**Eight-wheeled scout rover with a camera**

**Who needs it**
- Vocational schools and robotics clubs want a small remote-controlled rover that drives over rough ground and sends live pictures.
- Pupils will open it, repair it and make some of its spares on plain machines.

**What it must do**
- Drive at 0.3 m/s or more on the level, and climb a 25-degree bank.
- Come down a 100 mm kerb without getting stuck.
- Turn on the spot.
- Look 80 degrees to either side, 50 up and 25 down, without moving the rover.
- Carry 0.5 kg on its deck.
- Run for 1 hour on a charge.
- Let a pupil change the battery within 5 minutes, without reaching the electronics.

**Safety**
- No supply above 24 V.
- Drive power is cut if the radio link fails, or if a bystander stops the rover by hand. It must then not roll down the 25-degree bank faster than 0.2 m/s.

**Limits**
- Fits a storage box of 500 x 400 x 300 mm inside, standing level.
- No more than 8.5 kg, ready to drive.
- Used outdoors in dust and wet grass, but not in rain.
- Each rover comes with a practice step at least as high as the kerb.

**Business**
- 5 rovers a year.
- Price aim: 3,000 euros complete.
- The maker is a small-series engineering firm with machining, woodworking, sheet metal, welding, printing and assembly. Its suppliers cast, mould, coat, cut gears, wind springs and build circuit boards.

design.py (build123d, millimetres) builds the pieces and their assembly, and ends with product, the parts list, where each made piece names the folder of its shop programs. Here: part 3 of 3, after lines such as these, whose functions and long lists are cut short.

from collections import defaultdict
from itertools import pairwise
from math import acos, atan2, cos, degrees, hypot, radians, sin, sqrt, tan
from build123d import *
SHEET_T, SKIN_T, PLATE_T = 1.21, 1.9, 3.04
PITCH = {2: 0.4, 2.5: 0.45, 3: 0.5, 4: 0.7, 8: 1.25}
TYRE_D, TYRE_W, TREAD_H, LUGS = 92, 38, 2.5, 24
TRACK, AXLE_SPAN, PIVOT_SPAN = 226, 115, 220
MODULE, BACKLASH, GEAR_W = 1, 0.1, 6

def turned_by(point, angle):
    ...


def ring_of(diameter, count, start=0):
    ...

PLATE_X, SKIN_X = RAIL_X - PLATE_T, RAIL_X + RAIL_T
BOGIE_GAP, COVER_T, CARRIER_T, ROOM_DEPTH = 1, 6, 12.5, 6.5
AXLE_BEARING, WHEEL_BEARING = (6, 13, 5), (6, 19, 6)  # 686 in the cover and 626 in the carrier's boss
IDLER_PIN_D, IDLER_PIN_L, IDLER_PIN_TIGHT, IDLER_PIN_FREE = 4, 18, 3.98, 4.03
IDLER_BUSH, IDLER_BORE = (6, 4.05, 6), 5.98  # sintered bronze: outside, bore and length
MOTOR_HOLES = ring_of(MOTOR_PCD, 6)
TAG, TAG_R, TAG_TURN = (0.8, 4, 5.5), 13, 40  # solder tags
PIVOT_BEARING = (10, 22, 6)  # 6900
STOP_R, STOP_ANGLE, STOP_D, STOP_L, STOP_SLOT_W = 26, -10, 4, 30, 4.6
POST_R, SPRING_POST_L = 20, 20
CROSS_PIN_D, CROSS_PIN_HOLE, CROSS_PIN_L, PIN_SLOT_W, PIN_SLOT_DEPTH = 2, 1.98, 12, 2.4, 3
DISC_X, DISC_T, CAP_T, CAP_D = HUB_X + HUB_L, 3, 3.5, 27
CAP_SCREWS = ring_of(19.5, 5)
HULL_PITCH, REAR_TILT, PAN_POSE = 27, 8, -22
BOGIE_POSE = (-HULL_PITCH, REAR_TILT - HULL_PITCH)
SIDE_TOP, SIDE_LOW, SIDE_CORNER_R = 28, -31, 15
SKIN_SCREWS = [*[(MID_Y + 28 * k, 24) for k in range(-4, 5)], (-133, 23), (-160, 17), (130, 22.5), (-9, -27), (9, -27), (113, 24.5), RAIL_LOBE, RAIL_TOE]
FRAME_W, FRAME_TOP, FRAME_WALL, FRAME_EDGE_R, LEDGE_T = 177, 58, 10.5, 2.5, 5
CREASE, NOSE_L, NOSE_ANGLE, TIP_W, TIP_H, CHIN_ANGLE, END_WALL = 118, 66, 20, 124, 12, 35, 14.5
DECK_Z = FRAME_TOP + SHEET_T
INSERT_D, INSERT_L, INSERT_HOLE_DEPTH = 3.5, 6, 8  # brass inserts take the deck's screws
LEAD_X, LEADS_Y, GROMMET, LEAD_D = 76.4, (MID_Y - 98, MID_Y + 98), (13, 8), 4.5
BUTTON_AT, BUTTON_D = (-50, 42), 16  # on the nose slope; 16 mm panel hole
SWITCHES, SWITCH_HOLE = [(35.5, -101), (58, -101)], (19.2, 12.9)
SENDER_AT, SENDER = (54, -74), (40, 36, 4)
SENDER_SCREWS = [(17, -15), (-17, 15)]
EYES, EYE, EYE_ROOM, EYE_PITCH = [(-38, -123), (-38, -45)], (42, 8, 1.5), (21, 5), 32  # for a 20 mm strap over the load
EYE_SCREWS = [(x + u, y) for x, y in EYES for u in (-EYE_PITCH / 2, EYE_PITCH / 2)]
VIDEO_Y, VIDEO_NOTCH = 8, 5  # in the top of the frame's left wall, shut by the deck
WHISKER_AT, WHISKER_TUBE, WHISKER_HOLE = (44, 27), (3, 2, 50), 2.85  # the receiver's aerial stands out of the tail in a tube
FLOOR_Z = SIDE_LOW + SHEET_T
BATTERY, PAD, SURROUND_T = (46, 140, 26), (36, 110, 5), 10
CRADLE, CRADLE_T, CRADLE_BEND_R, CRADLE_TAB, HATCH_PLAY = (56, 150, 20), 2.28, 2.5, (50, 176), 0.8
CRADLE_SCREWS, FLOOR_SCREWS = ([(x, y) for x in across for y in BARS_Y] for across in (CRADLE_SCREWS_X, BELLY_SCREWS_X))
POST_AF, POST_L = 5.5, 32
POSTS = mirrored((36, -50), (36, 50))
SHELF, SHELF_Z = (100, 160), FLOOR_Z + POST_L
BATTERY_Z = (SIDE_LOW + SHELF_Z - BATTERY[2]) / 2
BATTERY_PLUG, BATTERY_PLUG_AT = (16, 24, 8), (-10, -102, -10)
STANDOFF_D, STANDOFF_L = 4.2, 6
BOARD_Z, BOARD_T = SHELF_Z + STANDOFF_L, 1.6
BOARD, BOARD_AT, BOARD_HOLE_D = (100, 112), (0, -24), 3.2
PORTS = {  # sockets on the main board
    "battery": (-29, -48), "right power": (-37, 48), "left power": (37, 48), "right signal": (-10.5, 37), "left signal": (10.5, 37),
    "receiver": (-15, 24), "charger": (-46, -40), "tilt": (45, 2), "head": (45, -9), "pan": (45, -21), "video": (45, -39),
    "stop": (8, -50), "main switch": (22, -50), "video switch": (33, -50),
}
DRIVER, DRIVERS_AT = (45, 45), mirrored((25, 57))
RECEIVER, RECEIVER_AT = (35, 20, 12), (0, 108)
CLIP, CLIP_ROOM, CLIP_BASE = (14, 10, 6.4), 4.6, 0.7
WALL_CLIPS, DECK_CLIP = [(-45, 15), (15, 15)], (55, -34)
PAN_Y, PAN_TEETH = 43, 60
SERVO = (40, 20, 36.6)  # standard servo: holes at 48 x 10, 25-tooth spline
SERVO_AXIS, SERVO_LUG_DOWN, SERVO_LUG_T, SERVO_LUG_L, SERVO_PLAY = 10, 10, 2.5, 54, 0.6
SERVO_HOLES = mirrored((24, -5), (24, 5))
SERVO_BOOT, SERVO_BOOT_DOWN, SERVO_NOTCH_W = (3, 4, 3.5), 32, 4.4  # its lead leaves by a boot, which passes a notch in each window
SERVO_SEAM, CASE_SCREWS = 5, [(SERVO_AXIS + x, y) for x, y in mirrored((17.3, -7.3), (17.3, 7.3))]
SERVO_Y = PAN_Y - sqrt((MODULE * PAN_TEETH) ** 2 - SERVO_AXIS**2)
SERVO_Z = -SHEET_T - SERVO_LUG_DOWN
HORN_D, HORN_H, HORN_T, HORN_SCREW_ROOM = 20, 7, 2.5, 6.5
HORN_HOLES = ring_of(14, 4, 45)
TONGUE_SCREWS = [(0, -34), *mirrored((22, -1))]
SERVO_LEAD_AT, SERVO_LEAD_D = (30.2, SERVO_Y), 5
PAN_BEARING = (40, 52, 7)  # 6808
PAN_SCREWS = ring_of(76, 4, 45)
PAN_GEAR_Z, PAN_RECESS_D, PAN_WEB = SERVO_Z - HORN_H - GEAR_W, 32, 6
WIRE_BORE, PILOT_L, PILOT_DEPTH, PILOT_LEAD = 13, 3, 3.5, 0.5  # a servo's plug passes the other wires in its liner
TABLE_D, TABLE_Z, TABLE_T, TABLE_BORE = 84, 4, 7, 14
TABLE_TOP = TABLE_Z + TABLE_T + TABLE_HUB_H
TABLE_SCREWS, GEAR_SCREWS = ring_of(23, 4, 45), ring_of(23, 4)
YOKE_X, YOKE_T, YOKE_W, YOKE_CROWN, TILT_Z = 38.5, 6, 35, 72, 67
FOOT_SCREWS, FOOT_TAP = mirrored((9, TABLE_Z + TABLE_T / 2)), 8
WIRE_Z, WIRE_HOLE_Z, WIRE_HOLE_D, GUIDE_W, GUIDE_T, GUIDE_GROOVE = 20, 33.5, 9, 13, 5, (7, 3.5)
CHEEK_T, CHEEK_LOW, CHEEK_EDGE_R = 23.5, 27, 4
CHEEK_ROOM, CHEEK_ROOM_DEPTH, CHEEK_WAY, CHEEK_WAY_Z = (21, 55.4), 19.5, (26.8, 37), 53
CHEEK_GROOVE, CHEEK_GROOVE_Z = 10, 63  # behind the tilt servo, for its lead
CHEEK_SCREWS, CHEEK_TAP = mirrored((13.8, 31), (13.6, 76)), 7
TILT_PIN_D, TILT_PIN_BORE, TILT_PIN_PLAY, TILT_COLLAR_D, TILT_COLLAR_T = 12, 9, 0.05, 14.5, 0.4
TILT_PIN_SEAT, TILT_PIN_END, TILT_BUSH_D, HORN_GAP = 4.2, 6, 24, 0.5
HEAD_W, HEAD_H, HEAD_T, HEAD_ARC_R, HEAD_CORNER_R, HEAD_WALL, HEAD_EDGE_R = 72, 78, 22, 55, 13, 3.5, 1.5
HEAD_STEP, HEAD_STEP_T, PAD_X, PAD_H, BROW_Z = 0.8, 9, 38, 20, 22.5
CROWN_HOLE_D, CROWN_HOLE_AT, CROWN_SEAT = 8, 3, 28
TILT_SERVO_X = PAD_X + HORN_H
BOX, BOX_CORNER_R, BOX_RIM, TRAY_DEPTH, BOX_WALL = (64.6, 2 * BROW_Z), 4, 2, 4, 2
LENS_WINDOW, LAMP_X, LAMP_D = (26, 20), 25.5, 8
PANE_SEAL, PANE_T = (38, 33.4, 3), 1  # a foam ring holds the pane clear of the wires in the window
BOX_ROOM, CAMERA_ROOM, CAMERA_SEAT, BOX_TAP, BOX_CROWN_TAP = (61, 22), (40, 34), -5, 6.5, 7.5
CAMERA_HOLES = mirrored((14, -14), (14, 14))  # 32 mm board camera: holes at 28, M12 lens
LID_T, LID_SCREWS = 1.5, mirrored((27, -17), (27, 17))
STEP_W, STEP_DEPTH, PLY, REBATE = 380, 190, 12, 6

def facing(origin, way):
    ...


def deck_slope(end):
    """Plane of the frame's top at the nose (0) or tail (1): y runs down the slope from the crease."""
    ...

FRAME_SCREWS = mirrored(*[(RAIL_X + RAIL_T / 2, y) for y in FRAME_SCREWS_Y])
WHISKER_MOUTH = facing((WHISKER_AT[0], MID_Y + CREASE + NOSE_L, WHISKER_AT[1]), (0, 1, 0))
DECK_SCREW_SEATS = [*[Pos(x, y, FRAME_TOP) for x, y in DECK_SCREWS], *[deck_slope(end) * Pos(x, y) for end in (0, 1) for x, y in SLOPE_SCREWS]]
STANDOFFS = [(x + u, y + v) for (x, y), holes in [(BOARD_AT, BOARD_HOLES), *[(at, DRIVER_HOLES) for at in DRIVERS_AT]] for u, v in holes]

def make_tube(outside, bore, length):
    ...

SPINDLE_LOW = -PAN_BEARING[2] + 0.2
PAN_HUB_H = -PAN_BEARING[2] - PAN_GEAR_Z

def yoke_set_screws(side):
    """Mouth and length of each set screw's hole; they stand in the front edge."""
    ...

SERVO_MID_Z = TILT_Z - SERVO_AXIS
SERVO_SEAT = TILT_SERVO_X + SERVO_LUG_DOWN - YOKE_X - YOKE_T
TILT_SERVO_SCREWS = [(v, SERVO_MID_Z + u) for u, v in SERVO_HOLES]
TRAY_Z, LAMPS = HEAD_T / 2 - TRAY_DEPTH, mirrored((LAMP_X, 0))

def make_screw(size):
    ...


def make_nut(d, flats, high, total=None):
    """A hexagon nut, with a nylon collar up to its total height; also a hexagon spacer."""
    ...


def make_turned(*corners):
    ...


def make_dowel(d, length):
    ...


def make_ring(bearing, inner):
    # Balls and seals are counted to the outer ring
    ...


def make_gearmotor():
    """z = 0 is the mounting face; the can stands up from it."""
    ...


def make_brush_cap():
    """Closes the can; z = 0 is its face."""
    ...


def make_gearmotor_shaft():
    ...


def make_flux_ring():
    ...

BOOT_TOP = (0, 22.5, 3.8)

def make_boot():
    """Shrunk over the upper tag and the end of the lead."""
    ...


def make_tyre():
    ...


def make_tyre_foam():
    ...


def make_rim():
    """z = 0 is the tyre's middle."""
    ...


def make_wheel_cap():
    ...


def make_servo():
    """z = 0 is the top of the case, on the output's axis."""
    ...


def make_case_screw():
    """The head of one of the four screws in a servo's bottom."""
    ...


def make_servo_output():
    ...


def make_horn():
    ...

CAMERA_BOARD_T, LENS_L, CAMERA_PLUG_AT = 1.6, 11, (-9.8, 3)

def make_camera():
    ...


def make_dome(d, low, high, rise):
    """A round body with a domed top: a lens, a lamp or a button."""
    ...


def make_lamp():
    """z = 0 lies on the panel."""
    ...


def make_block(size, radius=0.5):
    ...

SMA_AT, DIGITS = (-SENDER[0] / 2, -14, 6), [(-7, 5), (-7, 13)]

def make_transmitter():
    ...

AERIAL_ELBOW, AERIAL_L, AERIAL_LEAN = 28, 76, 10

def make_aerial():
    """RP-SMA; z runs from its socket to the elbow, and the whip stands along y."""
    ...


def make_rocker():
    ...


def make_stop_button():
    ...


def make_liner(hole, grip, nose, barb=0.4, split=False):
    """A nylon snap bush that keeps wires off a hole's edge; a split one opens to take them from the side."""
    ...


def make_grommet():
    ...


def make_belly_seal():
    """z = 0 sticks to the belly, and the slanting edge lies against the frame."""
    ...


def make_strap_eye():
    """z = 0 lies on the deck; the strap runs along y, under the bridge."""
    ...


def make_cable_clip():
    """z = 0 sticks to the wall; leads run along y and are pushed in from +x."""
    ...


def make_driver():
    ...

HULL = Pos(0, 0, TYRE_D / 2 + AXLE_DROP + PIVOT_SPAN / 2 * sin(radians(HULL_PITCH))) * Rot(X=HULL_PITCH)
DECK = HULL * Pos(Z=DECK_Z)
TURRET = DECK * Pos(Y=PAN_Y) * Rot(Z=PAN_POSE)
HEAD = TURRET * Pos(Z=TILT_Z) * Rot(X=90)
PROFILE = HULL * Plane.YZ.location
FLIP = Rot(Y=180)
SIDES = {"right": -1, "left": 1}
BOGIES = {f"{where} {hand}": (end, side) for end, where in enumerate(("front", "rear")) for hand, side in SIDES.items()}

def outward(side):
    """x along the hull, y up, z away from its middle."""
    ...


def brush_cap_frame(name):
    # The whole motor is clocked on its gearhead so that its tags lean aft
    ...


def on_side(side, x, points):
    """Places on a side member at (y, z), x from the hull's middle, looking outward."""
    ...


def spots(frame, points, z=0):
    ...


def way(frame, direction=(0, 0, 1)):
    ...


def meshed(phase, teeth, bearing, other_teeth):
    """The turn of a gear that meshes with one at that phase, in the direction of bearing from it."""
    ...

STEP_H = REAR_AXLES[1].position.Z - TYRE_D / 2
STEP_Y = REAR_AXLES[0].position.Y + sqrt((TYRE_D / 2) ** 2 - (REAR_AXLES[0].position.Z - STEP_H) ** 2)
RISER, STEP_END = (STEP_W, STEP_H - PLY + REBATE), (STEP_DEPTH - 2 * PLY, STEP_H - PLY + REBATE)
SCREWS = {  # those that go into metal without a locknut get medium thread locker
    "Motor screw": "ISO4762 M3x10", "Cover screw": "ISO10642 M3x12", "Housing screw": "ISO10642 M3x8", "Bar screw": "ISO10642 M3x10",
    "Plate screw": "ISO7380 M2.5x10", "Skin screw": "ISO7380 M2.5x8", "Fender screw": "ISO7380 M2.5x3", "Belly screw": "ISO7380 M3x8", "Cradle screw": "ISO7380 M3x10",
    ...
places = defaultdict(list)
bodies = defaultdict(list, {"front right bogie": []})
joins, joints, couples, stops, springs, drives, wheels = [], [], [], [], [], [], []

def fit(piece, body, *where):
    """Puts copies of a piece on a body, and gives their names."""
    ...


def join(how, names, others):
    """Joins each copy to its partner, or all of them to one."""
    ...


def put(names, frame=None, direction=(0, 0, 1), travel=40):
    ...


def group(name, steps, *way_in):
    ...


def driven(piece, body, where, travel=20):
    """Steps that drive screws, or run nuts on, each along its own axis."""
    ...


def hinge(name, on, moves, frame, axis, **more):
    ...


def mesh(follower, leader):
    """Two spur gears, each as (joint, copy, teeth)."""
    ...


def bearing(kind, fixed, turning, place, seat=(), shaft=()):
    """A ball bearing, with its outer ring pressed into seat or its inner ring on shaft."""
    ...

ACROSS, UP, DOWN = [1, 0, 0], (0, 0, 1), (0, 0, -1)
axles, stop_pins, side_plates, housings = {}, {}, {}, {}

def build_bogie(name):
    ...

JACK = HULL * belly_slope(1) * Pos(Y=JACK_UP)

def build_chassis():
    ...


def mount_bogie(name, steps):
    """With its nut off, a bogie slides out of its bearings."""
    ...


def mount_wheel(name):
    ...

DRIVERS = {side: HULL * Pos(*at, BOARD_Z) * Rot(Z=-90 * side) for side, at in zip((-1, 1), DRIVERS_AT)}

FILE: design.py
def build_electrics():
    shelf = fit("Shelf", "hull", HULL * Pos(Z=SHELF_Z))
    # The standoffs clinch themselves in by a head and an undercut that aren't drawn
    standoffs = join("press", fit("Standoff", "hull", *spots(HULL, STANDOFFS, SHELF_Z)), shelf)
    pad = join("glue", fit("Battery pad", "hull", HULL * Pos(Z=SHELF_Z - PAD[2])), shelf)
    steps = group("shelf", [put(shelf), put(standoffs, HULL, DOWN), put(pad, HULL, DOWN)], HULL, UP, 60)
    steps += driven("Board screw", "hull", spots(HULL, POSTS, SHELF_Z + SHEET_T))
    boards = fit("Main board", "hull", HULL * Pos(*BOARD_AT, BOARD_Z)) + fit("Motor driver", "hull", *DRIVERS.values())
    steps += [put(boards, HULL), *driven("Board screw", "hull", spots(HULL, STANDOFFS, BOARD_Z + BOARD_T))]
    return steps + [put(fit("Battery plug", "hull", HULL * Pos(BATTERY_PLUG_AT)), HULL, UP, 60)]


def build_frame():
    frame = fit("Frame", "hull", HULL)
    steps = [put(frame)]
    for seat in DECK_SCREW_SEATS:
        steps.append(put(join("press", fit("Deck insert", "hull", HULL * seat), frame), HULL * seat, UP, 10))
    steps.append(put(join("press", fit("Aerial tube", "hull", HULL * WHISKER_MOUTH * Pos(Z=-END_WALL)), frame), HULL * WHISKER_MOUTH))
    return group("frame", steps, HULL, UP, 60) + driven("Frame screw", "hull", spots(HULL, FRAME_SCREWS, SIDE_TOP + LEDGE_T))


def build_battery():
    """The pack goes in last, from below; its plug comes out through the hatch with it."""
    floor = HULL * Pos(Z=SIDE_LOW)
    cradle = fit("Battery cradle", "hull", floor)
    foam = fit("Battery pad", "hull", floor) + fit("Battery surround", "hull", floor, floor * Pos(Z=SURROUND_T))
    steps = [put(cradle), *[put([name], HULL) for name in join("glue", foam, cradle)], put(fit("Battery", "hull", HULL * Pos(Z=BATTERY_Z)), HULL)]
    return group("battery", steps, HULL, DOWN) + driven("Cradle screw", "hull", spots(floor * Pos(Z=-CRADLE_T) * FLIP, CRADLE_SCREWS))


PAN_SERVO = DECK * Pos(SERVO_AXIS, SERVO_Y, SERVO_Z) * FLIP
TILT_SERVO = TURRET * Plane((TILT_SERVO_X, 0, TILT_Z), x_dir=(0, 0, -1), z_dir=(-1, 0, 0)).location
SENDER_FRAME = DECK * Pos(*SENDER_AT)
BUTTON = HULL * deck_slope(0) * Pos(*BUTTON_AT, SHEET_T)


def fit_servo(body, place, turning, output):
    """Its case, its output and the screws in its bottom."""
    heads = fit("Servo case screw", body, *[place * facing((x, y, 1 - SERVO[2]), DOWN) for x, y in CASE_SCREWS])
    return fit("Servo", body, place) + fit("Servo output", turning, output) + heads


def build_arm(hand):
    """A yoke plate with its cheek; the wires are laid through it before the cheek is screwed on."""
    side = SIDES[hand]
    plate = TURRET * Pos(X=side * (YOKE_X + YOKE_T)) * outward(-side)
    yoke = fit(f"{hand.capitalize()} yoke", "turret", plate)
    cheek = [put(fit(f"{hand.capitalize()} cheek", "turret", plate * Pos(Z=-CHEEK_T)))]
    if side > 0:
        servo = fit_servo("turret", TILT_SERVO, "head", TILT_SERVO)
        cheek += [put(servo, plate), *driven("Tilt servo screw", "turret", spots(plate, TILT_SERVO_SCREWS, SERVO_LUG_T - SERVO_SEAT))]
        drives.append({"joint": "tilt", "by": servo[:2], "rated": 0.3, "peak": 1, "speed": 300})
    inserts = fit("Horn bush" if side > 0 else "Tilt bush", "turret", plate * Pos(Y=TILT_Z)) + fit("Wire guide", "turret", plate * Pos(Z=YOKE_T - GUIDE_T))
    seats = [plate * place * Pos(Z=5 - depth) for place, depth in yoke_set_screws(side)]
    arm = [put(yoke), put(inserts, plate), *driven("Set screw", "turret", seats), *group(f"{hand} cheek", cheek, plate, DOWN)]
    steps = group(f"{hand} arm", arm + driven("Cheek screw", "turret", spots(plate, CHEEK_SCREWS, YOKE_T)), plate, DOWN)
    return steps + driven("Foot screw", "turret", spots(plate * FLIP, FOOT_SCREWS))


def build_head():
    """While the right arm is off, the spline screw is driven through the hollow pin."""
    head = fit("Head", "head", HEAD)
    pin = join("press", fit("Tilt pin", "head", HEAD * facing((-PAD_X, 0, 0), (-1, 0, 0))), head)
    liner = join("snap", fit("Pin liner", "head", HEAD * facing((-PAD_X - TILT_PIN_END, 0, 0), (-1, 0, 0))), pin)
    steps = [put(head), put(pin, TURRET, (-1, 0, 0)), put(liner, TURRET, (-1, 0, 0)), put(fit("Horn", "head", TILT_SERVO), TURRET, (1, 0, 0))]
    steps += driven("Head screw", "head", spots(TILT_SERVO * Pos(Z=HORN_H - HORN_T) * FLIP, HORN_HOLES))
    hinge("tilt", "turret", "head", HEAD, way(TURRET, (-1, 0, 0)), range=[-30, 60])
    return group("head", steps, TURRET, (-1, 0, 0), 100) + driven("Spline screw", "head", [TILT_SERVO * Pos(Z=HORN_H)], 15)


def build_camera():
    box, seat = fit("Camera box", "head", HEAD), HEAD * Pos(Z=CAMERA_SEAT)
    lamps = join("snap", fit("Lamp", "head", *spots(HEAD, LAMPS, TRAY_Z)), box)
    board = fit("Camera", "head", seat)
    lens = join("glue", fit("Camera lens", "head", seat * Pos(Z=LENS_L - 1)), board)  # comes cemented into its barrel
    camera = board + lens + fit("Camera plug", "head", seat * Pos(*CAMERA_PLUG_AT))
    steps = [put(box), put(lamps, HEAD), put(camera, HEAD, DOWN), *driven("Camera screw", "head", spots(seat * FLIP, CAMERA_HOLES, CAMERA_BOARD_T))]
    return group("camera", steps, HEAD, DOWN) + driven("Crown screw", "head", [HEAD * facing((0, CROWN_SEAT, CROWN_HOLE_AT), (0, 1, 0))])


def build_turret(spindle):
    """The camera's wires are fed in through the pin, plug first, once the box is home; the right arm, the lid and the pane come after them."""
    steps = [put(fit("Turntable", "turret", TURRET * Pos(Z=TABLE_Z)), TURRET)]
    steps += driven("Spindle screw", "turret", spots(TURRET, TABLE_SCREWS, TABLE_Z + TABLE_T))
    steps.append(put(join("snap", fit("Spindle liner", "turret", TURRET * Pos(Z=TABLE_TOP)), spindle), TURRET))
    steps += build_arm("left") + build_head() + build_camera() + build_arm("right")
    back, tray = HEAD * Pos(Z=-HEAD_T / 2 - LID_T), HEAD * Pos(Z=TRAY_Z)
    steps += [put(fit("Camera lid", "head", back), HEAD, DOWN), *driven("Camera screw", "head", spots(back * FLIP, LID_SCREWS))]
    seal = join("glue", fit("Pane seal", "head", tray), ["Camera box-1"])
    pane = join("glue", fit("Camera pane", "head", tray * Pos(Z=PANE_SEAL[2])), seal)
    return steps + [put(seal, HEAD), put(pane, HEAD)]


def build_deck():
    deck, pan, under = fit("Deck", "hull", HULL), DECK * Pos(Y=PAN_Y), Pos(Z=-SHEET_T) * FLIP
    base, spindle = fit("Pan base", "hull", pan), fit("Spindle", "turret", TURRET)
    rings = bearing("Pan bearing", "hull", "turret", pan * Pos(Z=-PAN_BEARING[2]), seat=base)
    gear_place = TURRET * Pos(Z=PAN_GEAR_Z)
    gear = fit("Pan gear", "turret", gear_place)
    unit = [put(base), put(rings, DECK), put(spindle, DECK), put(gear, DECK, DOWN)]
    unit += driven("Spindle screw", "turret", spots(gear_place * Pos(Z=PAN_HUB_H - PAN_WEB) * FLIP, GEAR_SCREWS))
    plate = fit("Turret plate", "hull", DECK)
    steps = [put(deck), put(plate, DECK), *group("pan bearing", unit, DECK, DOWN)]
    steps += driven("Base screw", "hull", spots(pan, PAN_SCREWS, SKIN_T))
    steps += driven("Tongue screw", "hull", spots(DECK, TONGUE_SCREWS, SKIN_T))
    steps += driven("Nut", "hull", [place * under for place in spots(DECK, TONGUE_SCREWS)])
    steps.append(put(fit("Strap eye", "hull", *spots(DECK, EYES)), DECK))
    steps += driven("Base screw", "hull", spots(DECK, EYE_SCREWS, EYE[2]))
    steps += driven("Nut", "hull", [place * under for place in spots(DECK, EYE_SCREWS)])

    phase = meshed(PAN_POSE, PAN_TEETH, degrees(atan2(SERVO_Y - PAN_Y, SERVO_AXIS)), PAN_TEETH)
    pinion_place = DECK * Pos(SERVO_AXIS, SERVO_Y, PAN_GEAR_Z) * Rot(Z=phase)
    output = pinion_place * Pos(Z=GEAR_W + HORN_H) * FLIP
    servo = fit_servo("hull", PAN_SERVO, "pan servo", output)
    lugs = spots(DECK * Pos(Y=SERVO_Y), SERVO_HOLES)
    steps += [put(servo, DECK, DOWN, 60), *driven("Pan servo screw", "hull", [place * Pos(Z=SKIN_T) for place in lugs])]
    steps += driven("Nut", "hull", [place * under * Pos(Z=SERVO_LUG_T) for place in lugs])
    steps.append(put(join("snap", fit("Lead bush", "hull", DECK * Pos(*SERVO_LEAD_AT, SKIN_T)), plate), DECK))
    steps.append(put(join("glue", fit("Cable clip", "hull", DECK * Pos(*DECK_CLIP) * under), deck), DECK, DOWN))
    pinion = fit("Servo gear", "pan servo", pinion_place)
    wheel = [put(pinion), put(fit("Horn", "pan servo", output), DECK), *driven("Horn screw", "pan servo", spots(output * Pos(Z=HORN_H - HORN_T) * FLIP, HORN_HOLES))]
    steps += group("servo gear", wheel, DECK, DOWN) + driven("Spline screw", "pan servo", [output * Pos(Z=HORN_H)])
    hinge("pan", "hull", "turret", TURRET, way(DECK), range=[-90 - PAN_POSE, 90 - PAN_POSE])
    hinge("pan servo", "hull", "pan servo", output, way(DECK))
    mesh(("pan servo", pinion, PAN_TEETH), ("pan", gear, PAN_TEETH))
    drives.append({"joint": "pan", "by": servo[:2], "rated": 0.3, "peak": 0.95, "speed": 300})
    steps += build_turret(spindle)

    top, socket = SENDER_FRAME * Pos(Z=SENDER[2]), SENDER_FRAME * Pos(SMA_AT) * outward(-1)
    sender = fit("Transmitter", "hull", SENDER_FRAME) + fit("Transmitter shield", "hull", top * Pos(9, 2.5))
    sender += fit("Transmitter digit", "hull", *spots(top, DIGITS)) + fit("Aerial socket", "hull", socket)
    steps += [put(sender, DECK), *driven("Transmitter screw", "hull", spots(top, SENDER_SCREWS))]
    steps += driven("Small nut", "hull", [place * under for place in spots(SENDER_FRAME, SENDER_SCREWS)])
    steps += driven("Aerial", "hull", [socket * Pos(Z=5) * Rot(Z=-AERIAL_LEAN)])
    steps.append(put(join("snap", fit("Rocker switch", "hull", *spots(DECK, SWITCHES)), deck), DECK))
    steps.append(put(fit("Grommet", "hull", *[DECK * Rot(Z=90 - 90 * side) * Pos(LEAD_X, side * y) for y in LEADS_Y for side in SIDES.values()]), DECK))
    steps.append(put(fit("Stop button", "hull", BUTTON) + fit("Stop button cap", "hull", BUTTON), BUTTON))
    return steps + driven("Button nut", "hull", [BUTTON * under])


bogie_steps = {name: build_bogie(name) for name in BOGIES}
order = build_chassis()
for name in BOGIES:
    order += mount_bogie(name, bogie_steps[name])
for side in SIDES.values():
    order.append(put(fit("Skin", "hull", PROFILE * Pos(Z=SKIN_X if side > 0 else -SKIN_X - SKIN_T)), HULL, (side, 0, 0), 100))
    order += driven("Skin screw", "hull", on_side(side, SKIN_X + SKIN_T, SKIN_SCREWS))
pin_steps, wheel_steps = zip(*[mount_wheel(name) for name in axles])
order += [*pin_steps, *[step for steps in wheel_steps for step in steps], *build_electrics()]
order += build_frame()
order += group("deck", build_deck(), HULL, UP, 60) + driven("Deck screw", "hull", [HULL * seat * Pos(Z=SHEET_T) for seat in DECK_SCREW_SEATS])
order += build_battery()

STEP = Pos(Y=STEP_Y + STEP_DEPTH / 2)
tread = fit("Step tread", "step", STEP * Pos(Z=STEP_H) * FLIP)
step_boards = [
    join("glue", fit(piece, "step", *[STEP * Rot(Z=turn + half) * Pos(0, reach / 2, RISER[1] / 2) * Rot(X=90) for half in (0, 180)]), tread)
    for piece, turn, reach in (("Step riser", 0, STEP_DEPTH), ("Step end", 90, STEP_W))
]
order += group("step", [put(tread), *[put(boards, STEP, DOWN, 110) for boards in step_boards]], STEP, (0, 1, 0), 200)
joints.append({"name": "step", "type": "slide", "on": "front right bogie", "moves": "step", "at": [0, STEP_Y, 0], "axis": [0, 1, 0], "range": [0, 600], "loose": True})

# ---------------------------------------------------------------- wiring
#
# Rail      Source                                    Current    Feeds
# 11.1 V    5 Ah pack, XT60, 25 A fuse                20 A peak  the relay's contact and the main switch
# Charge    capped socket in the tail, 3 A fuse       2 A        the pack, from a lithium charger; a diode keeps the socket dead and bars a reversed plug
# Drive     changeover relay K1, 30 A                 19 A peak  two dual H-bridges, 7 A a channel, on XT30 leads of 1.5 mm2; both 6 V converters
# 6 V, two  an LM2596 of 3 A each, behind a 5 A fuse  2.5 A each one feeds the pan servo, the other the tilt servo
# Switched  1.1 A polyfuse, main rocker of 6 A        0.6 A      the 5 V regulator, the stop button, the video rocker
# Run       stop button, 3 A                          0.1 A      the relay's coil, and an input of the microcontroller
# Video     second rocker                             0.4 A      camera, lamps and transmitter
# 5 V       78M05                                     0.1 A      microcontroller, receiver, the drivers' logic
#
# Each of the four motors (4 A at stall) has one channel of its side's driver, by a 2 x 0.75 mm2 lead through a grommet in the deck.
# Each channel reports its current, and the microcontroller cuts one that stays over 2 A for two seconds.
# The servos take a pulse each from the microcontroller and have their own potentiometers. The tilt servo's lead, the camera's three
# wires and the lamps' two run through the hollow spindle; the video signal crosses the main board to the transmitter.
# The lit stop button, or loss of radio, drops the relay: motors and servos lose their supply, and its back contact puts 0.22 ohm
# across the drive rail, so that the motors brake through the bridges' diodes and the rover only creeps, at 0.1 m/s on 27 degrees.
# The microcontroller sees the run rail fall, and closes the relay again only when the operator re-arms it with the sticks centred.
# Every lead of the deck has a loop that lets it lift 90 mm, so that the plugs are reached; the video lead is pulled at the transmitter,
# and the motors' leads slip out of the deck's edge with their split grommets.
# The drivers' signal leads, and those of motors, pan servo, transmitter, button and charger, are each drawn as one sleeve
cables = []
LEFT, AHEAD = (1, 0, 0), (0, -1, 0)
BOARD_TOP, TERMINAL_TOP = BOARD_Z + BOARD_T, BOARD_Z + BOARD_T + 10
LANE_Z, WIRE_D = 28.5, 1.2  # leads cross the boards 5 mm under the pan gears
SERVO_WIRES = ("red", "white", "black")  # supply, pulse and ground


def cable(d, colour, through):
    cables.append({"d": d, "finish": f"{colour} rubber", "through": through})


def hung(body, frame, *points):
    """A stretch of lead that hangs freely through points of (place, heading) in that frame."""
    return [[body, (frame * Pos(at)).position, way(frame, Vector(heading).normalized())] for at, heading in points]


def laid(d, *stretches, aside=(0, 0, 0)):
    """A stretch in straights and bends of three diameters, along corners as (body, frame, corners); aside is a wire's place in its bundle."""
    corners = [(body, (frame * Pos(at)).position) for body, frame, points in stretches for at in points]
    headings = [(there - here).normalized() for (_, here), (_, there) in pairwise(corners)]
    aside = Vector(way(stretches[0][1], aside))
    radius, through = 3 * d + aside.length, [[corners[0][0], corners[0][1] + aside, headings[0]]]
    for (body, corner), (before, after) in zip(corners[1:], pairwise(headings)):
        angle = before.get_angle(after)
        reach = radius * tan(radians(angle / 2))
        through.append([body, corner - before * reach + aside, before])
        aside = aside.rotate(Axis((0, 0, 0), before.cross(after)), angle)
        through.append([body, corner + after * reach + aside, after])
    return through + [[corners[-1][0], corners[-1][1] + aside, headings[-1]]]


def lead(d, colour, *stretches, start=()):
    cable(d, colour, [*start, *laid(d, *stretches)])


def port(name, *corners, z=LANE_Z, pin=(0, 0)):
    """The end of a lead: along some corners in the hull, and from that height down into its socket on the main board."""
    x, y = map(sum, zip(PORTS[name], BOARD_AT, pin))
    return "hull", HULL, [*corners, (x, y, z), (x, y, BOARD_TOP)]


WALL_X, WALL_Z = PLATE_X - CLIP_BASE - CLIP_ROOM / 2, WALL_CLIPS[0][1]  # the motors' leads run here, 20 mm under the pan gears
for name, (end, side) in BOGIES.items():
    motor, y, terminal_y = brush_cap_frame(name), LEADS_Y[end], DRIVERS_AT[0][1] + 14 * end - 7
    outside = hung(f"{name} bogie", motor, (BOOT_TOP, (-0.3 * side, 0.5, -1))) + hung("hull", HULL, ((side * (LEAD_X + 14), y, DECK_Z + 6.5), (-side, 0, 0.05)))
    down = [(66, y, 47), (WALL_X, terminal_y, 43)] if end else [(71, y, 52.5), (71, y + 9, 38.5), (WALL_X, -74, 33), (WALL_X, -61, WALL_Z)]
    corners = [(LEAD_X, y, DECK_Z - SHEET_T / 2), *down, (WALL_X, terminal_y, WALL_Z), (45.5, terminal_y, WALL_Z)]
    lead(LEAD_D, "black", ("hull", HULL, [(side * x, y, z) for x, y, z in corners]), start=outside)
    cable(2, "red", hung(f"{name} bogie", motor, ((0, TAG_R + 3, 5.5), (side, -0.5, 0)), ((side * 12, 1, 5.5), AHEAD), ((0, -TAG_R, 5), (-side, -0.3, 0))))

for colour, dx in (("red", -3.6), ("black", 3.6)):
    x, y, z = Vector(BATTERY_PLUG_AT) + (dx, 0, BATTERY_PLUG[2] / 2)
    lead(3.2, colour, ("hull", HULL, [(x, -BATTERY[1] / 2, z), (x, y + BATTERY_PLUG[1] / 2, z)]))
    lead(3.2, colour, port("battery", (x, y - BATTERY_PLUG[1] / 2, z), (x, -125, z), (PORTS["battery"][0] + dx, -125, 45), z=45, pin=(dx, 0)))
lead(2.4, "black", ("hull", JACK, [(0, 0, 13), (0, 0, 22)]), port("charger", (-34, 88, -5), (-34, 72, -5), (-54.8, 60, -14), (-54.8, -50, -14), (-54.8, -50, LANE_Z)))

for hand, side in SIDES.items():
    for colour, pole in (("red", 2.5), ("black", -2.5)):
        lead(2.4, colour, port(f"{hand} power", *[(side * 8, 63.5 + pole, z) for z in (TERMINAL_TOP, LANE_Z)], pin=(0, pole)))
    lead(2.8, "grey", port(f"{hand} signal", *[(side * 8, 48, z) for z in (TERMINAL_TOP, LANE_Z)]))
receiver = HULL * Pos(*RECEIVER_AT, FLOOR_Z + RECEIVER[2] / 2)
along = [(-27, 92, -15), (-36, 78, -15), (-51.7, 56, -22), (-51.7, 16, -22), (-51.7, 16, LANE_Z)]
for colour, at in zip(SERVO_WIRES, ring_of(1.4, 3)):
    cable(WIRE_D, colour, laid(WIRE_D, ("hull", receiver, [(-RECEIVER[0] / 2, 0, 0), (-27, 0, 0)]), port("receiver", *along), aside=(0, *at)))
whisker = ("hull", HULL * WHISKER_MOUTH, [(0, 0, -45), (0, 0, WHISKER_TUBE[2] - END_WALL - 2)])
lead(WIRE_D, "grey", ("hull", receiver, [(12, RECEIVER[1] / 2, 0), (12, RECEIVER[1] / 2 + 5, 0)]), whisker)


def nose_loop(x, top):
    """A service loop that hangs in the nose."""
    return [(x, -122, top), (x, -122, -14), (x, -89, -14), (x, -89, LANE_Z)]


lead(2.4, "black", ("hull", BUTTON, [(0, 0, -24), (0, 0, -31)]), port("stop", *nose_loop(12, 15)))
for switch, name, x in zip(SWITCHES, ("main switch", "video switch"), (22, 27.2)):
    for tag in (-1, 1):
        tags = ("hull", DECK * Pos(*switch), [(3.5 * tag, 0, z) for z in (-17.1, -26)])
        lead(1.6, "red", tags, port(name, *nose_loop(x + 1.25 * tag, DECK_Z - 26), pin=(1.25 * tag, 0)))

notch_z = FRAME_TOP - VIDEO_NOTCH / 2
outside = hung("hull", SENDER_FRAME, ((SENDER[0] / 2 + 16, -2, 4), (1, 0.8, 0))) + hung("hull", HULL, ((108, -32, DECK_Z - 3), (0.1, 1, -0.1)))

lead(4, "red", port("video", (FRAME_W / 2 + 1, VIDEO_Y, notch_z), (64, VIDEO_Y, notch_z), (64, -26, 43), z=42), start=outside)
boot_z, clip_z = SERVO_Z + SERVO_BOOT_DOWN, -SHEET_T - CLIP_BASE - CLIP_ROOM / 2
corners = [(SERVO[0] / 2 + SERVO_BOOT[0] - 0.2, SERVO_Y, boot_z), (*SERVO_LEAD_AT, boot_z), (*SERVO_LEAD_AT, -12), (DECK_CLIP[0], SERVO_Y, clip_z), (DECK_CLIP[0], -91, clip_z)]
lead(2.4, "black", ("hull", DECK, corners), port("pan", (54, -91, 26), (54, -56, 26), z=26))


def down_spindle(name, side, lane_x):
    """Through a yoke, over the turntable, down the hollow spindle, where the wires twist, and in a loop aft to the main board."""
    x, y = 2.2 * side, PORTS[name][1] + BOARD_AT[1]
    across = [(side * YOKE_X, 0, WIRE_HOLE_Z), (side * YOKE_X, 0, WIRE_Z), (x, 0, WIRE_Z)]
    u, v = turned_by((x, 0), PAN_POSE)
    loop = [(u, PAN_Y + v, LANE_Z), (x, 92 - x, LANE_Z), (lane_x, 92 - x, LANE_Z), (lane_x, y + 12, LANE_Z)]
    return ("turret", TURRET, across), port(name, *loop)


boot = (TILT_SERVO_X + SERVO_BOOT_DOWN, SERVO_MID_Z + SERVO[0] / 2 + SERVO_BOOT[0])
beside, under = (SERVO[1] + CHEEK_WAY[0]) / 4, WIRE_HOLE_Z + 2
in_cheek = [(boot[0], 0, boot[1]), (boot[0], 0, boot[1] + 4.5), (boot[0], beside, boot[1] + 4.5), (boot[0], beside, CHEEK_GROOVE_Z)]
in_cheek += [(47.5, beside, CHEEK_GROOVE_Z), (47.5, beside, under), (47.5, 0, WIRE_HOLE_Z)]
for colour, at in zip(SERVO_WIRES, ring_of(1.4, 3)):
    cable(WIRE_D, colour, laid(WIRE_D, ("turret", TURRET, in_cheek), *down_spindle("tilt", 1, 47), aside=(*at, 0)))

in_cheek = [(-54, 0, TILT_Z), (-54, 0, WIRE_HOLE_Z)]
for k, (colour, (u, v)) in enumerate(zip(("red", "yellow", "#388848", "#3858b0", "#7048a0"), ring_of(2.1, 5, 198))):
    if k < 3:  # the camera's supply, video and ground
        x = CAMERA_PLUG_AT[0] + 1.4 * (k - 1)
        inside = [((x, CAMERA_PLUG_AT[1], 4), UP), ((x, -2, 9), AHEAD), ((x - 1, -6.5, 3), (-0.3, 0, -1)), ((-20, u - 4, -2 - 1.3 * k), (-1, 0.5, 0))]
    else:  # the lamps' feed and return
        inside = [((1.25 * (7 - 2 * k) - LAMP_X, 0, 1), (-1, 0.8 * (4 - k), -0.3))]
    bundle = laid(WIRE_D, ("head", HEAD, [(-BOX[0] / 2, 0, 0)]), ("turret", TURRET, in_cheek), *down_spindle("head", -1, 51.5), aside=(0, u, v))
    cable(WIRE_D, colour, hung("head", HEAD, *inside) + bundle)
lamp_link = [((1.25 - LAMP_X, 0, 1), (0.6, -1, 0)), ((-15, -9.6, 1.5), LEFT), ((-7, -8.8, 6), (0.5, 0, 1)), ((0, -14, 8.8), LEFT), ((7, -8.8, 6), (0.5, 0, -1)), ((LAMP_X - 1.25, 0, 1), (1, 0.6, 0))]
cable(WIRE_D, "red", hung("head", HEAD, *lamp_link))
cable(WIRE_D, "black", hung("head", HEAD, ((-1.25 - LAMP_X, 0, 1), (0.5, 1, -0.3)), ((0, 9.5, 1), LEFT), ((LAMP_X + 1.25, 0, 1), (0.5, -1, 0.3))))


def drive_to(distance, pitch, tilt, seconds):
    move = {"roll": distance, "step": distance}
    for hand in SIDES:
        move[f"front {hand} pivot"], move[f"rear {hand} pivot"] = HULL_PITCH - pitch, tilt - pitch - BOGIE_POSE[1]
        move[f"rear {hand} lead wheel"] = degrees(2 * distance / TYRE_D)
    return {"move": move, "seconds": seconds, "steady": True}


DESCENT = [
    (20, 24.7, 15.4, 0.3), (50, 19.8, 31.5, 0.35), (75, 15.8, 44, 0.3), (125, 14.4, 43.5, 0.55), (145, 11.2, 40.5, 0.2),
    (160, 6.8, 35, 0.15), (172, 4.2, 18, 0.15), (185, 0, 0, 0.15), (300, 0, 0, 1),
]
show = [
    *[drive_to(*stage) for stage in DESCENT],
    {"move": {"pan": 95, "tilt": 35}, "light": True, "seconds": 1.3},
    {"move": {"pan": -50, "tilt": -20}, "seconds": 1.5},
    {"move": {"pan": -PAN_POSE, "tilt": 0}, "seconds": 0.8},
]

# ---------------------------------------------------------------- parts list

ALUMINIUM, SHEET, STAINLESS, ACETAL = "aluminium 6061-T6", "aluminium 5052-H32", "stainless steel 303", "acetal (POM)"
TOUGH = "alloy steel 42CrMo4"  # bar that comes quenched and tempered
GEARMOTOR = "DC motor 12 V with 37 mm gearhead 90:1, 80 rpm, 0.6 N m rated, 2 N m and 4 A stalled, shaft ordered 12.5 long"
WHEEL = "1.9 inch crawler wheel 92 x 38, 12 mm hexagon"
SERVO_UNIT, CAMERA = "standard metal-gear servo 6 V 1 N m 180 degrees", "board camera 32 mm 12 V 1 W with M12 lens"
SENDER_UNIT, BUTTON_UNIT = "video transmitter 5.8 GHz 12 V 3 W", "latching lit stop button 16 mm 12 V 3 A"


def made(material, finish="aluminium", **more):
    return {"material": material, "finish": finish, **more}


def unit(name, material, finish, grams=None, **more):
    return {"bought": name, "material": material, "finish": finish, **({"grams": grams} if grams else {}), **more}


def thread(d, start, end, male=False, pitch=None):
    return {"male": male, "d": d, "pitch": pitch or PITCH[d], "from": start, "to": end}


MADE = {
    "Rail": made(ALUMINIUM), "Skin": made(SHEET, "polished aluminium"), "Left side plate": made(ALUMINIUM), "Right side plate": made(ALUMINIUM),
    "Cross bar": made(ALUMINIUM), "Belly": made(SHEET), "Frame": made(ACETAL, "white plastic"), "Deck": made(SHEET, "polished aluminium"),
    "Battery cradle": made(SHEET), "Battery pad": made("foam", "dark grey foam"), "Battery surround": made("foam", "dark grey foam"),
    "Shelf": made(SHEET), "Main board": made("FR4", "green plastic"),
    "Carrier": made(ALUMINIUM), "Gasket": made("rubber NBR", "black rubber"), "Cover": made(ALUMINIUM), "Vent hood": made(ALUMINIUM), "Pinion": made(TOUGH, "blackened steel"),
    "Idler": made(TOUGH, "blackened steel"), "Axle": made(TOUGH, "zinc steel"), "Hub": made(ALUMINIUM), "Stub": made(STAINLESS, "stainless steel"),
    "Stop pin": made(TOUGH, "zinc steel"), "Pivot housing": made(ALUMINIUM), "Spacer": made(ALUMINIUM),
    "Front spring": made("spring steel", "steel"), "Rear spring": made("spring steel", "steel"), "Spring keeper": made(ALUMINIUM),
    "Turret plate": made(SHEET), "Pan base": made(ALUMINIUM), "Spindle": made(ALUMINIUM), "Pan gear": made(ACETAL, "white plastic"),
    "Servo gear": made(ACETAL, "white plastic"), "Turntable": made(ALUMINIUM), "Left yoke": made(ALUMINIUM), "Right yoke": made(ALUMINIUM),
    "Left cheek": made(ALUMINIUM), "Right cheek": made(ALUMINIUM), "Head": made(ALUMINIUM), "Tilt pin": made(STAINLESS, "stainless steel"),
    "Horn bush": made(ALUMINIUM), "Tilt bush": made("phosphor bronze", "bronze"), "Wire guide": made(ACETAL, "white plastic"),
    "Camera box": made("ABS", "black plastic"), "Camera lid": made(ACETAL, "black plastic"),
    "Step tread": made("plywood", "pine"), "Step riser": made("plywood", "pine"), "Step end": made("plywood", "pine"),
}
BOUGHT = {
    **{name: {"bought": size, "finish": "blackened steel" if name == "Tongue screw" else "stainless steel"} for name, size in SCREWS.items()},
    # The axles' bearings close the greased gear rooms, and the pivots' close the hull, so all have rubber seals
    **{f"{kind} bearing {ring} ring": unit(f"sealed ball bearing {size}-2RS", "steel", "steel")
       for kind, size in (("Axle", 686), ("Wheel", 626), ("Pivot", 6900)) for ring in ("inner", "outer")},
    "Pan bearing inner ring": unit("thin-section ball bearing 6808-2RS 40 x 52 x 7", "steel", "steel", 13),
    "Pan bearing outer ring": unit("thin-section ball bearing 6808-2RS 40 x 52 x 7", "steel", "steel", 20),
    "Idler pin": {"bought": "ISO2338 4x18"}, "Plug pin": {"bought": "ISO2338 4x6"}, "Spring post": {"bought": "ISO2338 4x20"},
    "Idler bush": unit("oiled sintered bronze bush 4 x 6 x 6", "sintered bronze", "bronze"), "Deck insert": {"bought": "INSERT M2.5x6"},
    "Cross pin": unit("hardened dowel pin 2 m6 x 12", "steel", "steel"),
    "Nut": {"bought": "ISO10511 M3"}, "Small nut": {"bought": "ISO4032 M2.5"}, "Wheel nut": {"bought": "ISO10511 M4"}, "Pivot nut": {"bought": "ISO7040 M8"},
    "Socket nut": {"bought": "ISO4035 M8x1"}, "Charging socket": {"bought": "JACK 5.5x2.1"}, "Standoff": {"bought": "STANDOFF M3x6"},
    "Rocker switch": {"bought": "SWITCH rocker", "finish": "white plastic"},
    "Post": unit("hexagon spacer M3 x 32", "aluminium", "aluminium", threads=[thread(3, [0, 0, POST_L], [0, 0, 0])]),
    "Gearmotor": unit(GEARMOTOR, "steel", "zinc steel", 210, threads=[thread(3, [x, y, 0], [x, y, 6]) for x, y in MOTOR_HOLES]),
    "Gearmotor shaft": unit(GEARMOTOR, "steel", "steel", 5), "Flux ring": unit(GEARMOTOR, "steel", "#b4bcc0 paint", 25),
    "Brush cap": unit(GEARMOTOR, "steel", "zinc steel", 15), "Terminal boot": unit("adhesive-lined heat-shrink terminal boot", "rubber", "black rubber"),
    "Tyre": unit(WHEEL, "rubber", "#7c7c7e rubber", 55), "Tyre foam": unit(WHEEL, "foam", "dark grey foam", 4),
    "Rim": unit(WHEEL, "PA6", "black plastic", 22, threads=[thread(2, [x, y, DISC_X + DISC_T - TRACK / 2], [x, y, DISC_X - 3.5 - TRACK / 2]) for x, y in CAP_SCREWS]),
    "Wheel cap": unit("centre cap for a 1.9 inch wheel", "PA6", "black plastic"),
    "Servo": unit(SERVO_UNIT, "PA6", "black plastic", 52),
    "Servo output": unit(SERVO_UNIT, "brass", "brass", threads=[thread(3, [0, 0, HORN_H - HORN_T], [0, 0, HORN_H - HORN_T - 6])]),
    "Horn": unit("round servo horn 20 mm, 25 teeth", "aluminium", "aluminium"), "Servo case screw": unit(SERVO_UNIT, "steel", "zinc steel"),
    "Camera": unit(CAMERA, "FR4", "black plastic", 11), "Camera lens": unit(CAMERA, "glass", "#4a7898 plastic"), "Camera plug": unit(CAMERA, "PA6", "white plastic"),
    "Lamp": unit("snap-in white LED lamp for an 8 mm hole, 12 V 0.25 W with its resistor", "PC", "#d8e0f8 plastic"),
    "Transmitter": unit(SENDER_UNIT, "FR4", "black plastic", 14), "Transmitter shield": unit(SENDER_UNIT, "aluminium", "white paint", 5),
    "Transmitter digit": unit(SENDER_UNIT, "PC", "#e8303a plastic"),
    "Aerial socket": unit(SENDER_UNIT, "brass", "brass", threads=[thread(6.35, [0, 0, 5], [0, 0, 9], True, 0.7)]),
    "Aerial": unit("elbowed whip aerial 5.8 GHz RP-SMA", "TPU", "black plastic", 9, threads=[thread(6.35, [0, 0, 0], [0, 0, 4], pitch=0.7)]),
    "Stop button": unit(BUTTON_UNIT, "PA6", "black plastic", 9, threads=[thread(BUTTON_D, [0, 0, 0], [0, 0, -14], True, 1)]),
    "Stop button cap": unit(BUTTON_UNIT, "PC", "#f01c14 plastic"),
    "Button nut": unit("panel nut M16 x 1", "brass", "steel", threads=[thread(BUTTON_D, [0, 0, 0], [0, 0, 3], pitch=1)]),
    "Spindle liner": unit("nylon snap bush for a 13 mm hole, grip 24", "PA6", "white plastic"), "Pin liner": unit("nylon snap bush for a 9 mm hole, grip 10", "PA6", "white plastic"),
    "Lead bush": unit("split nylon snap bush for a 5 mm hole, grip 2", "PA6", "black plastic"),
    "Grommet": unit("split oval rubber grommet for a 13 x 8 mm hole", "rubber", "black rubber"),
    "Cable clip": unit("self-adhesive nylon cable clip 14 x 10", "PA6", "white plastic"), "Aerial tube": unit("receiver aerial tube 3 x 50", "PA6", "black plastic"),
    "Socket cap": unit("rubber dust cap for a 5.5 mm barrel socket", "rubber", "black rubber"),
    "Battery plug": unit("in-line XT60 connector pair 60 A", "PA6", "yellow plastic", 7),
    "Battery": unit("lithium-polymer pack 11.1 V 5 Ah with protection, balancer and thermistor", "PVC", "#2858a8 plastic", 390),
    "Motor driver": unit("dual H-bridge motor driver 12 V 2 x 7 A with current-sense outputs", "FR4", "#b02020 plastic", 30),
    "Receiver": unit("six-channel 2.4 GHz receiver 5 V 0.2 W with failsafe and coaxial aerial", "ABS", "black plastic", 8),
    "Strap eye": unit("strap eye for 20 mm webbing, two M3 holes 32 apart", STAINLESS, "stainless steel"),
    "Belly seal": unit("self-adhesive closed-cell foam strip 8 x 3, one edge cut slanting", "foam", "dark grey foam"),
    "Pane seal": unit("self-adhesive closed-cell foam ring 38 x 33.4 x 3", "foam", "dark grey foam"),
    "Camera pane": unit("clear polycarbonate disc 38 x 1", "PC", "#4a7898 plastic"),  # clear, but drawn in the lens's tint
}

if __name__ == "__main__":
    shapes = {name: globals()["make_" + name.lower().replace(" ", "_")]() for name in MADE}
    shapes |= {name: make_screw(size) for name, size in SCREWS.items()}
    for kind, size in (("Axle", AXLE_BEARING), ("Wheel", WHEEL_BEARING), ("Pivot", PIVOT_BEARING), ("Pan", PAN_BEARING)):
        shapes |= {f"{kind} bearing inner ring": make_ring(size, True), f"{kind} bearing outer ring": make_ring(size, False)}
    shapes |= {
        "Idler pin": make_dowel(IDLER_PIN_D, IDLER_PIN_L), "Plug pin": make_dowel(STOP_D, COVER_T), "Cross pin": make_dowel(CROSS_PIN_D, CROSS_PIN_L),
        "Spring post": make_dowel(STOP_D, SPRING_POST_L), "Idler bush": make_tube(*IDLER_BUSH),
        "Deck insert": make_turned((2.5, -INSERT_L), (INSERT_D, -INSERT_L), (INSERT_D, 0), (2.5, 0)),
        "Socket cap": make_turned((0, -4), (5.7, -4, 0.5), (5.7, 2), (11, 2), (11, 4, 1), (0, 4)),
        "Nut": make_nut(3, 5.5, 2.4, 4), "Small nut": make_nut(2.5, 5, 2), "Wheel nut": make_nut(4, 7, 3.2, 5), "Pivot nut": make_nut(8, 13, 6.8, 9.2),
        "Socket nut": make_nut(8, 13, 4), "Button nut": make_nut(BUTTON_D, 18, 3), "Post": make_nut(3, POST_AF, POST_L),
        "Charging socket": make_turned((0, -13), (6.5, -13), (6.5, -8), (8, -8), (8, 0), (10, 0), (10, 2), (5.6, 2), (5.6, -7), (0, -7)),
        "Standoff": make_tube(STANDOFF_D, 3, STANDOFF_L), "Cable clip": make_cable_clip(), "Aerial tube": make_tube(*WHISKER_TUBE),
        "Gearmotor": make_gearmotor(), "Gearmotor shaft": make_gearmotor_shaft(), "Flux ring": make_flux_ring(),
        "Brush cap": make_brush_cap(), "Terminal boot": make_boot(),
        "Tyre": make_tyre(), "Tyre foam": make_tyre_foam(), "Rim": make_rim(), "Wheel cap": make_wheel_cap(),
        "Servo": make_servo(), "Servo output": make_servo_output(), "Servo case screw": make_case_screw(), "Horn": make_horn(),
        "Camera": make_camera(), "Camera lens": make_dome(9, 0, 0.3, 1), "Camera plug": make_block((5, 4, 9)), "Lamp": make_lamp(),
        "Transmitter": make_transmitter(), "Transmitter shield": make_block((19, 29, 3.5)), "Transmitter digit": make_block((10, 7, 3)),
        "Aerial socket": make_turned((0, 0), (8, 0), (8, 5, 0.5), (6.35, 5), (6.35, 9), (0, 9)), "Aerial": make_aerial(),
        "Rocker switch": make_rocker(), "Stop button": make_stop_button(), "Stop button cap": make_dome(15, -3, 3, 2), "Grommet": make_grommet(),
        "Spindle liner": make_liner(WIRE_BORE, TABLE_TOP - SPINDLE_LOW + PILOT_L, 2, barb=0.45),
        "Pin liner": make_liner(TILT_PIN_BORE, TILT_PIN_SEAT + TILT_PIN_END, 1.3), "Lead bush": make_liner(SERVO_LEAD_D, SKIN_T, 2.1, split=True),
        "Battery": make_block(BATTERY, 3), "Battery plug": make_block(BATTERY_PLUG, 2), "Motor driver": make_driver(), "Receiver": make_block(RECEIVER, 2),
        "Strap eye": make_strap_eye(), "Belly seal": make_belly_seal(), "Pane seal": make_tube(*PANE_SEAL),
        "Camera pane": make_turned((0, 0), (PANE_SEAL[0], 0), (PANE_SEAL[0], PANE_T, 0.3), (0, PANE_T)),
    }

    assembly = Compound(children=[
        *[place * shapes["Rail"] for place in places["Rail"]],  # Rail
        *[place * shapes["Skin"] for place in places["Skin"]],  # Skin
        *[place * shapes["Left side plate"] for place in places["Left side plate"]],  # Left side plate
        *[place * shapes["Right side plate"] for place in places["Right side plate"]],  # Right side plate
        *[place * shapes["Cross bar"] for place in places["Cross bar"]],  # Cross bar
        *[place * shapes["Belly"] for place in places["Belly"]],  # Belly
        *[place * shapes["Frame"] for place in places["Frame"]],  # Frame
        *[place * shapes["Deck"] for place in places["Deck"]],  # Deck
        *[place * shapes["Battery cradle"] for place in places["Battery cradle"]],  # Battery cradle
        *[place * shapes["Battery pad"] for place in places["Battery pad"]],  # Battery pad
        *[place * shapes["Battery surround"] for place in places["Battery surround"]],  # Battery surround
        *[place * shapes["Shelf"] for place in places["Shelf"]],  # Shelf
        *[place * shapes["Main board"] for place in places["Main board"]],  # Main board
        *[place * shapes["Carrier"] for place in places["Carrier"]],  # Carrier
        *[place * shapes["Gasket"] for place in places["Gasket"]],  # Gasket
        *[place * shapes["Cover"] for place in places["Cover"]],  # Cover
        *[place * shapes["Vent hood"] for place in places["Vent hood"]],  # Vent hood
        *[place * shapes["Pinion"] for place in places["Pinion"]],  # Pinion
        *[place * shapes["Idler"] for place in places["Idler"]],  # Idler
        *[place * shapes["Axle"] for place in places["Axle"]],  # Axle
        *[place * shapes["Hub"] for place in places["Hub"]],  # Hub
        *[place * shapes["Stub"] for place in places["Stub"]],  # Stub
        *[place * shapes["Stop pin"] for place in places["Stop pin"]],  # Stop pin
        *[place * shapes["Pivot housing"] for place in places["Pivot housing"]],  # Pivot housing
        *[place * shapes["Spacer"] for place in places["Spacer"]],  # Spacer
        *[place * shapes["Front spring"] for place in places["Front spring"]],  # Front spring
        *[place * shapes["Rear spring"] for place in places["Rear spring"]],  # Rear spring
        *[place * shapes["Spring keeper"] for place in places["Spring keeper"]],  # Spring keeper
        *[place * shapes["Turret plate"] for place in places["Turret plate"]],  # Turret plate
        *[place * shapes["Pan base"] for place in places["Pan base"]],  # Pan base
        *[place * shapes["Spindle"] for place in places["Spindle"]],  # Spindle
        *[place * shapes["Pan gear"] for place in places["Pan gear"]],  # Pan gear
        *[place * shapes["Servo gear"] for place in places["Servo gear"]],  # Servo gear
        *[place * shapes["Turntable"] for place in places["Turntable"]],  # Turntable
        *[place * shapes["Left yoke"] for place in places["Left yoke"]],  # Left yoke
        *[place * shapes["Right yoke"] for place in places["Right yoke"]],  # Right yoke
        *[place * shapes["Left cheek"] for place in places["Left cheek"]],  # Left cheek
        *[place * shapes["Right cheek"] for place in places["Right cheek"]],  # Right cheek
        *[place * shapes["Head"] for place in places["Head"]],  # Head
        *[place * shapes["Tilt pin"] for place in places["Tilt pin"]],  # Tilt pin
        *[place * shapes["Horn bush"] for place in places["Horn bush"]],  # Horn bush
        *[place * shapes["Tilt bush"] for place in places["Tilt bush"]],  # Tilt bush
        *[place * shapes["Wire guide"] for place in places["Wire guide"]],  # Wire guide
        *[place * shapes["Camera box"] for place in places["Camera box"]],  # Camera box
        *[place * shapes["Camera lid"] for place in places["Camera lid"]],  # Camera lid
        *[place * shapes["Step tread"] for place in places["Step tread"]],  # Step tread
        *[place * shapes["Step riser"] for place in places["Step riser"]],  # Step riser
        *[place * shapes["Step end"] for place in places["Step end"]],  # Step end
        *[place * shapes["Motor screw"] for place in places["Motor screw"]],  # Motor screw
        *[place * shapes["Cover screw"] for place in places["Cover screw"]],  # Cover screw
        *[place * shapes["Housing screw"] for place in places["Housing screw"]],  # Housing screw
        *[place * shapes["Bar screw"] for place in places["Bar screw"]],  # Bar screw
        *[place * shapes["Plate screw"] for place in places["Plate screw"]],  # Plate screw
        *[place * shapes["Skin screw"] for place in places["Skin screw"]],  # Skin screw
        *[place * shapes["Fender screw"] for place in places["Fender screw"]],  # Fender screw
        *[place * shapes["Belly screw"] for place in places["Belly screw"]],  # Belly screw
        *[place * shapes["Cradle screw"] for place in places["Cradle screw"]],  # Cradle screw
        *[place * shapes["Frame screw"] for place in places["Frame screw"]],  # Frame screw
        *[place * shapes["Deck screw"] for place in places["Deck screw"]],  # Deck screw
        *[place * shapes["Board screw"] for place in places["Board screw"]],  # Board screw
        *[place * shapes["Cap screw"] for place in places["Cap screw"]],  # Cap screw
        *[place * shapes["Base screw"] for place in places["Base screw"]],  # Base screw
        *[place * shapes["Tongue screw"] for place in places["Tongue screw"]],  # Tongue screw
        *[place * shapes["Pan servo screw"] for place in places["Pan servo screw"]],  # Pan servo screw
        *[place * shapes["Spindle screw"] for place in places["Spindle screw"]],  # Spindle screw
        *[place * shapes["Horn screw"] for place in places["Horn screw"]],  # Horn screw
        *[place * shapes["Head screw"] for place in places["Head screw"]],  # Head screw
        *[place * shapes["Spline screw"] for place in places["Spline screw"]],  # Spline screw
        *[place * shapes["Foot screw"] for place in places["Foot screw"]],  # Foot screw
        *[place * shapes["Cheek screw"] for place in places["Cheek screw"]],  # Cheek screw
        *[place * shapes["Tilt servo screw"] for place in places["Tilt servo screw"]],  # Tilt servo screw
        *[place * shapes["Set screw"] for place in places["Set screw"]],  # Set screw
        *[place * shapes["Crown screw"] for place in places["Crown screw"]],  # Crown screw
        *[place * shapes["Camera screw"] for place in places["Camera screw"]],  # Camera screw
        *[place * shapes["Transmitter screw"] for place in places["Transmitter screw"]],  # Transmitter screw
        *[place * shapes["Axle bearing inner ring"] for place in places["Axle bearing inner ring"]],  # Axle bearing inner ring
        *[place * shapes["Axle bearing outer ring"] for place in places["Axle bearing outer ring"]],  # Axle bearing outer ring
        *[place * shapes["Wheel bearing inner ring"] for place in places["Wheel bearing inner ring"]],  # Wheel bearing inner ring
        *[place * shapes["Wheel bearing outer ring"] for place in places["Wheel bearing outer ring"]],  # Wheel bearing outer ring
        *[place * shapes["Pivot bearing inner ring"] for place in places["Pivot bearing inner ring"]],  # Pivot bearing inner ring
        *[place * shapes["Pivot bearing outer ring"] for place in places["Pivot bearing outer ring"]],  # Pivot bearing outer ring
        *[place * shapes["Pan bearing inner ring"] for place in places["Pan bearing inner ring"]],  # Pan bearing inner ring
        *[place * shapes["Pan bearing outer ring"] for place in places["Pan bearing outer ring"]],  # Pan bearing outer ring
        *[place * shapes["Idler pin"] for place in places["Idler pin"]],  # Idler pin
        *[place * shapes["Plug pin"] for place in places["Plug pin"]],  # Plug pin
        *[place * shapes["Spring post"] for place in places["Spring post"]],  # Spring post
        *[place * shapes["Idler bush"] for place in places["Idler bush"]],  # Idler bush
        *[place * shapes["Deck insert"] for place in places["Deck insert"]],  # Deck insert
        *[place * shapes["Cross pin"] for place in places["Cross pin"]],  # Cross pin
        *[place * shapes["Nut"] for place in places["Nut"]],  # Nut
        *[place * shapes["Small nut"] for place in places["Small nut"]],  # Small nut
        *[place * shapes["Wheel nut"] for place in places["Wheel nut"]],  # Wheel nut
        *[place * shapes["Pivot nut"] for place in places["Pivot nut"]],  # Pivot nut
        *[place * shapes["Socket nut"] for place in places["Socket nut"]],  # Socket nut
        *[place * shapes["Charging socket"] for place in places["Charging socket"]],  # Charging socket
        *[place * shapes["Standoff"] for place in places["Standoff"]],  # Standoff
        *[place * shapes["Rocker switch"] for place in places["Rocker switch"]],  # Rocker switch
        *[place * shapes["Post"] for place in places["Post"]],  # Post
        *[place * shapes["Gearmotor"] for place in places["Gearmotor"]],  # Gearmotor
        *[place * shapes["Gearmotor shaft"] for place in places["Gearmotor shaft"]],  # Gearmotor shaft
        *[place * shapes["Flux ring"] for place in places["Flux ring"]],  # Flux ring
        *[place * shapes["Brush cap"] for place in places["Brush cap"]],  # Brush cap
        *[place * shapes["Terminal boot"] for place in places["Terminal boot"]],  # Terminal boot
        *[place * shapes["Tyre"] for place in places["Tyre"]],  # Tyre
        *[place * shapes["Tyre foam"] for place in places["Tyre foam"]],  # Tyre foam
        *[place * shapes["Rim"] for place in places["Rim"]],  # Rim
        *[place * shapes["Wheel cap"] for place in places["Wheel cap"]],  # Wheel cap
        *[place * shapes["Servo"] for place in places["Servo"]],  # Servo
        *[place * shapes["Servo output"] for place in places["Servo output"]],  # Servo output
        *[place * shapes["Horn"] for place in places["Horn"]],  # Horn
        *[place * shapes["Servo case screw"] for place in places["Servo case screw"]],  # Servo case screw
        *[place * shapes["Camera"] for place in places["Camera"]],  # Camera
        *[place * shapes["Camera lens"] for place in places["Camera lens"]],  # Camera lens
        *[place * shapes["Camera plug"] for place in places["Camera plug"]],  # Camera plug
        *[place * shapes["Lamp"] for place in places["Lamp"]],  # Lamp
        *[place * shapes["Transmitter"] for place in places["Transmitter"]],  # Transmitter
        *[place * shapes["Transmitter shield"] for place in places["Transmitter shield"]],  # Transmitter shield
        *[place * shapes["Transmitter digit"] for place in places["Transmitter digit"]],  # Transmitter digit
        *[place * shapes["Aerial socket"] for place in places["Aerial socket"]],  # Aerial socket
        *[place * shapes["Aerial"] for place in places["Aerial"]],  # Aerial
        *[place * shapes["Stop button"] for place in places["Stop button"]],  # Stop button
        *[place * shapes["Stop button cap"] for place in places["Stop button cap"]],  # Stop button cap
        *[place * shapes["Button nut"] for place in places["Button nut"]],  # Button nut
        *[place * shapes["Spindle liner"] for place in places["Spindle liner"]],  # Spindle liner
        *[place * shapes["Pin liner"] for place in places["Pin liner"]],  # Pin liner
        *[place * shapes["Lead bush"] for place in places["Lead bush"]],  # Lead bush
        *[place * shapes["Grommet"] for place in places["Grommet"]],  # Grommet
        *[place * shapes["Cable clip"] for place in places["Cable clip"]],  # Cable clip
        *[place * shapes["Aerial tube"] for place in places["Aerial tube"]],  # Aerial tube
        *[place * shapes["Socket cap"] for place in places["Socket cap"]],  # Socket cap
        *[place * shapes["Battery plug"] for place in places["Battery plug"]],  # Battery plug
        *[place * shapes["Battery"] for place in places["Battery"]],  # Battery
        *[place * shapes["Motor driver"] for place in places["Motor driver"]],  # Motor driver
        *[place * shapes["Receiver"] for place in places["Receiver"]],  # Receiver
        *[place * shapes["Strap eye"] for place in places["Strap eye"]],  # Strap eye
        *[place * shapes["Belly seal"] for place in places["Belly seal"]],  # Belly seal
        *[place * shapes["Pane seal"] for place in places["Pane seal"]],  # Pane seal
        *[place * shapes["Camera pane"] for place in places["Camera pane"]],  # Camera pane
    ])

    product = {
        "name": "Porsuk eight-wheeled scout rover with camera turret",
        "yearly": 5,
        "pieces": {**{name: {"folder": name.lower().replace(" ", "_"), **piece} for name, piece in MADE.items()}, **BOUGHT},
        "bodies": bodies,
        "joins": joins,
        "joints": joints,
        "stops": stops,
        "couples": couples,
        "springs": springs,
        "drives": drives,
        "rolls": {"along": [0, -1, 0], "wheels": [wheel for wheel in wheels if wheel[0].startswith("front")]},
        "tools": [{"on": "Camera-1", "at": (HEAD * Pos(Z=CAMERA_SEAT + LENS_L)).position, "payload_kg": 0}],
        "carries": [{"on": ["Deck-1"], "newtons": 5}],
        "cables": cables,
        "order": order,
        "show": show,
        "spec": {"grams": 7400, "volts": 11.1, "watts": 55, "run_hours": 1},
    }
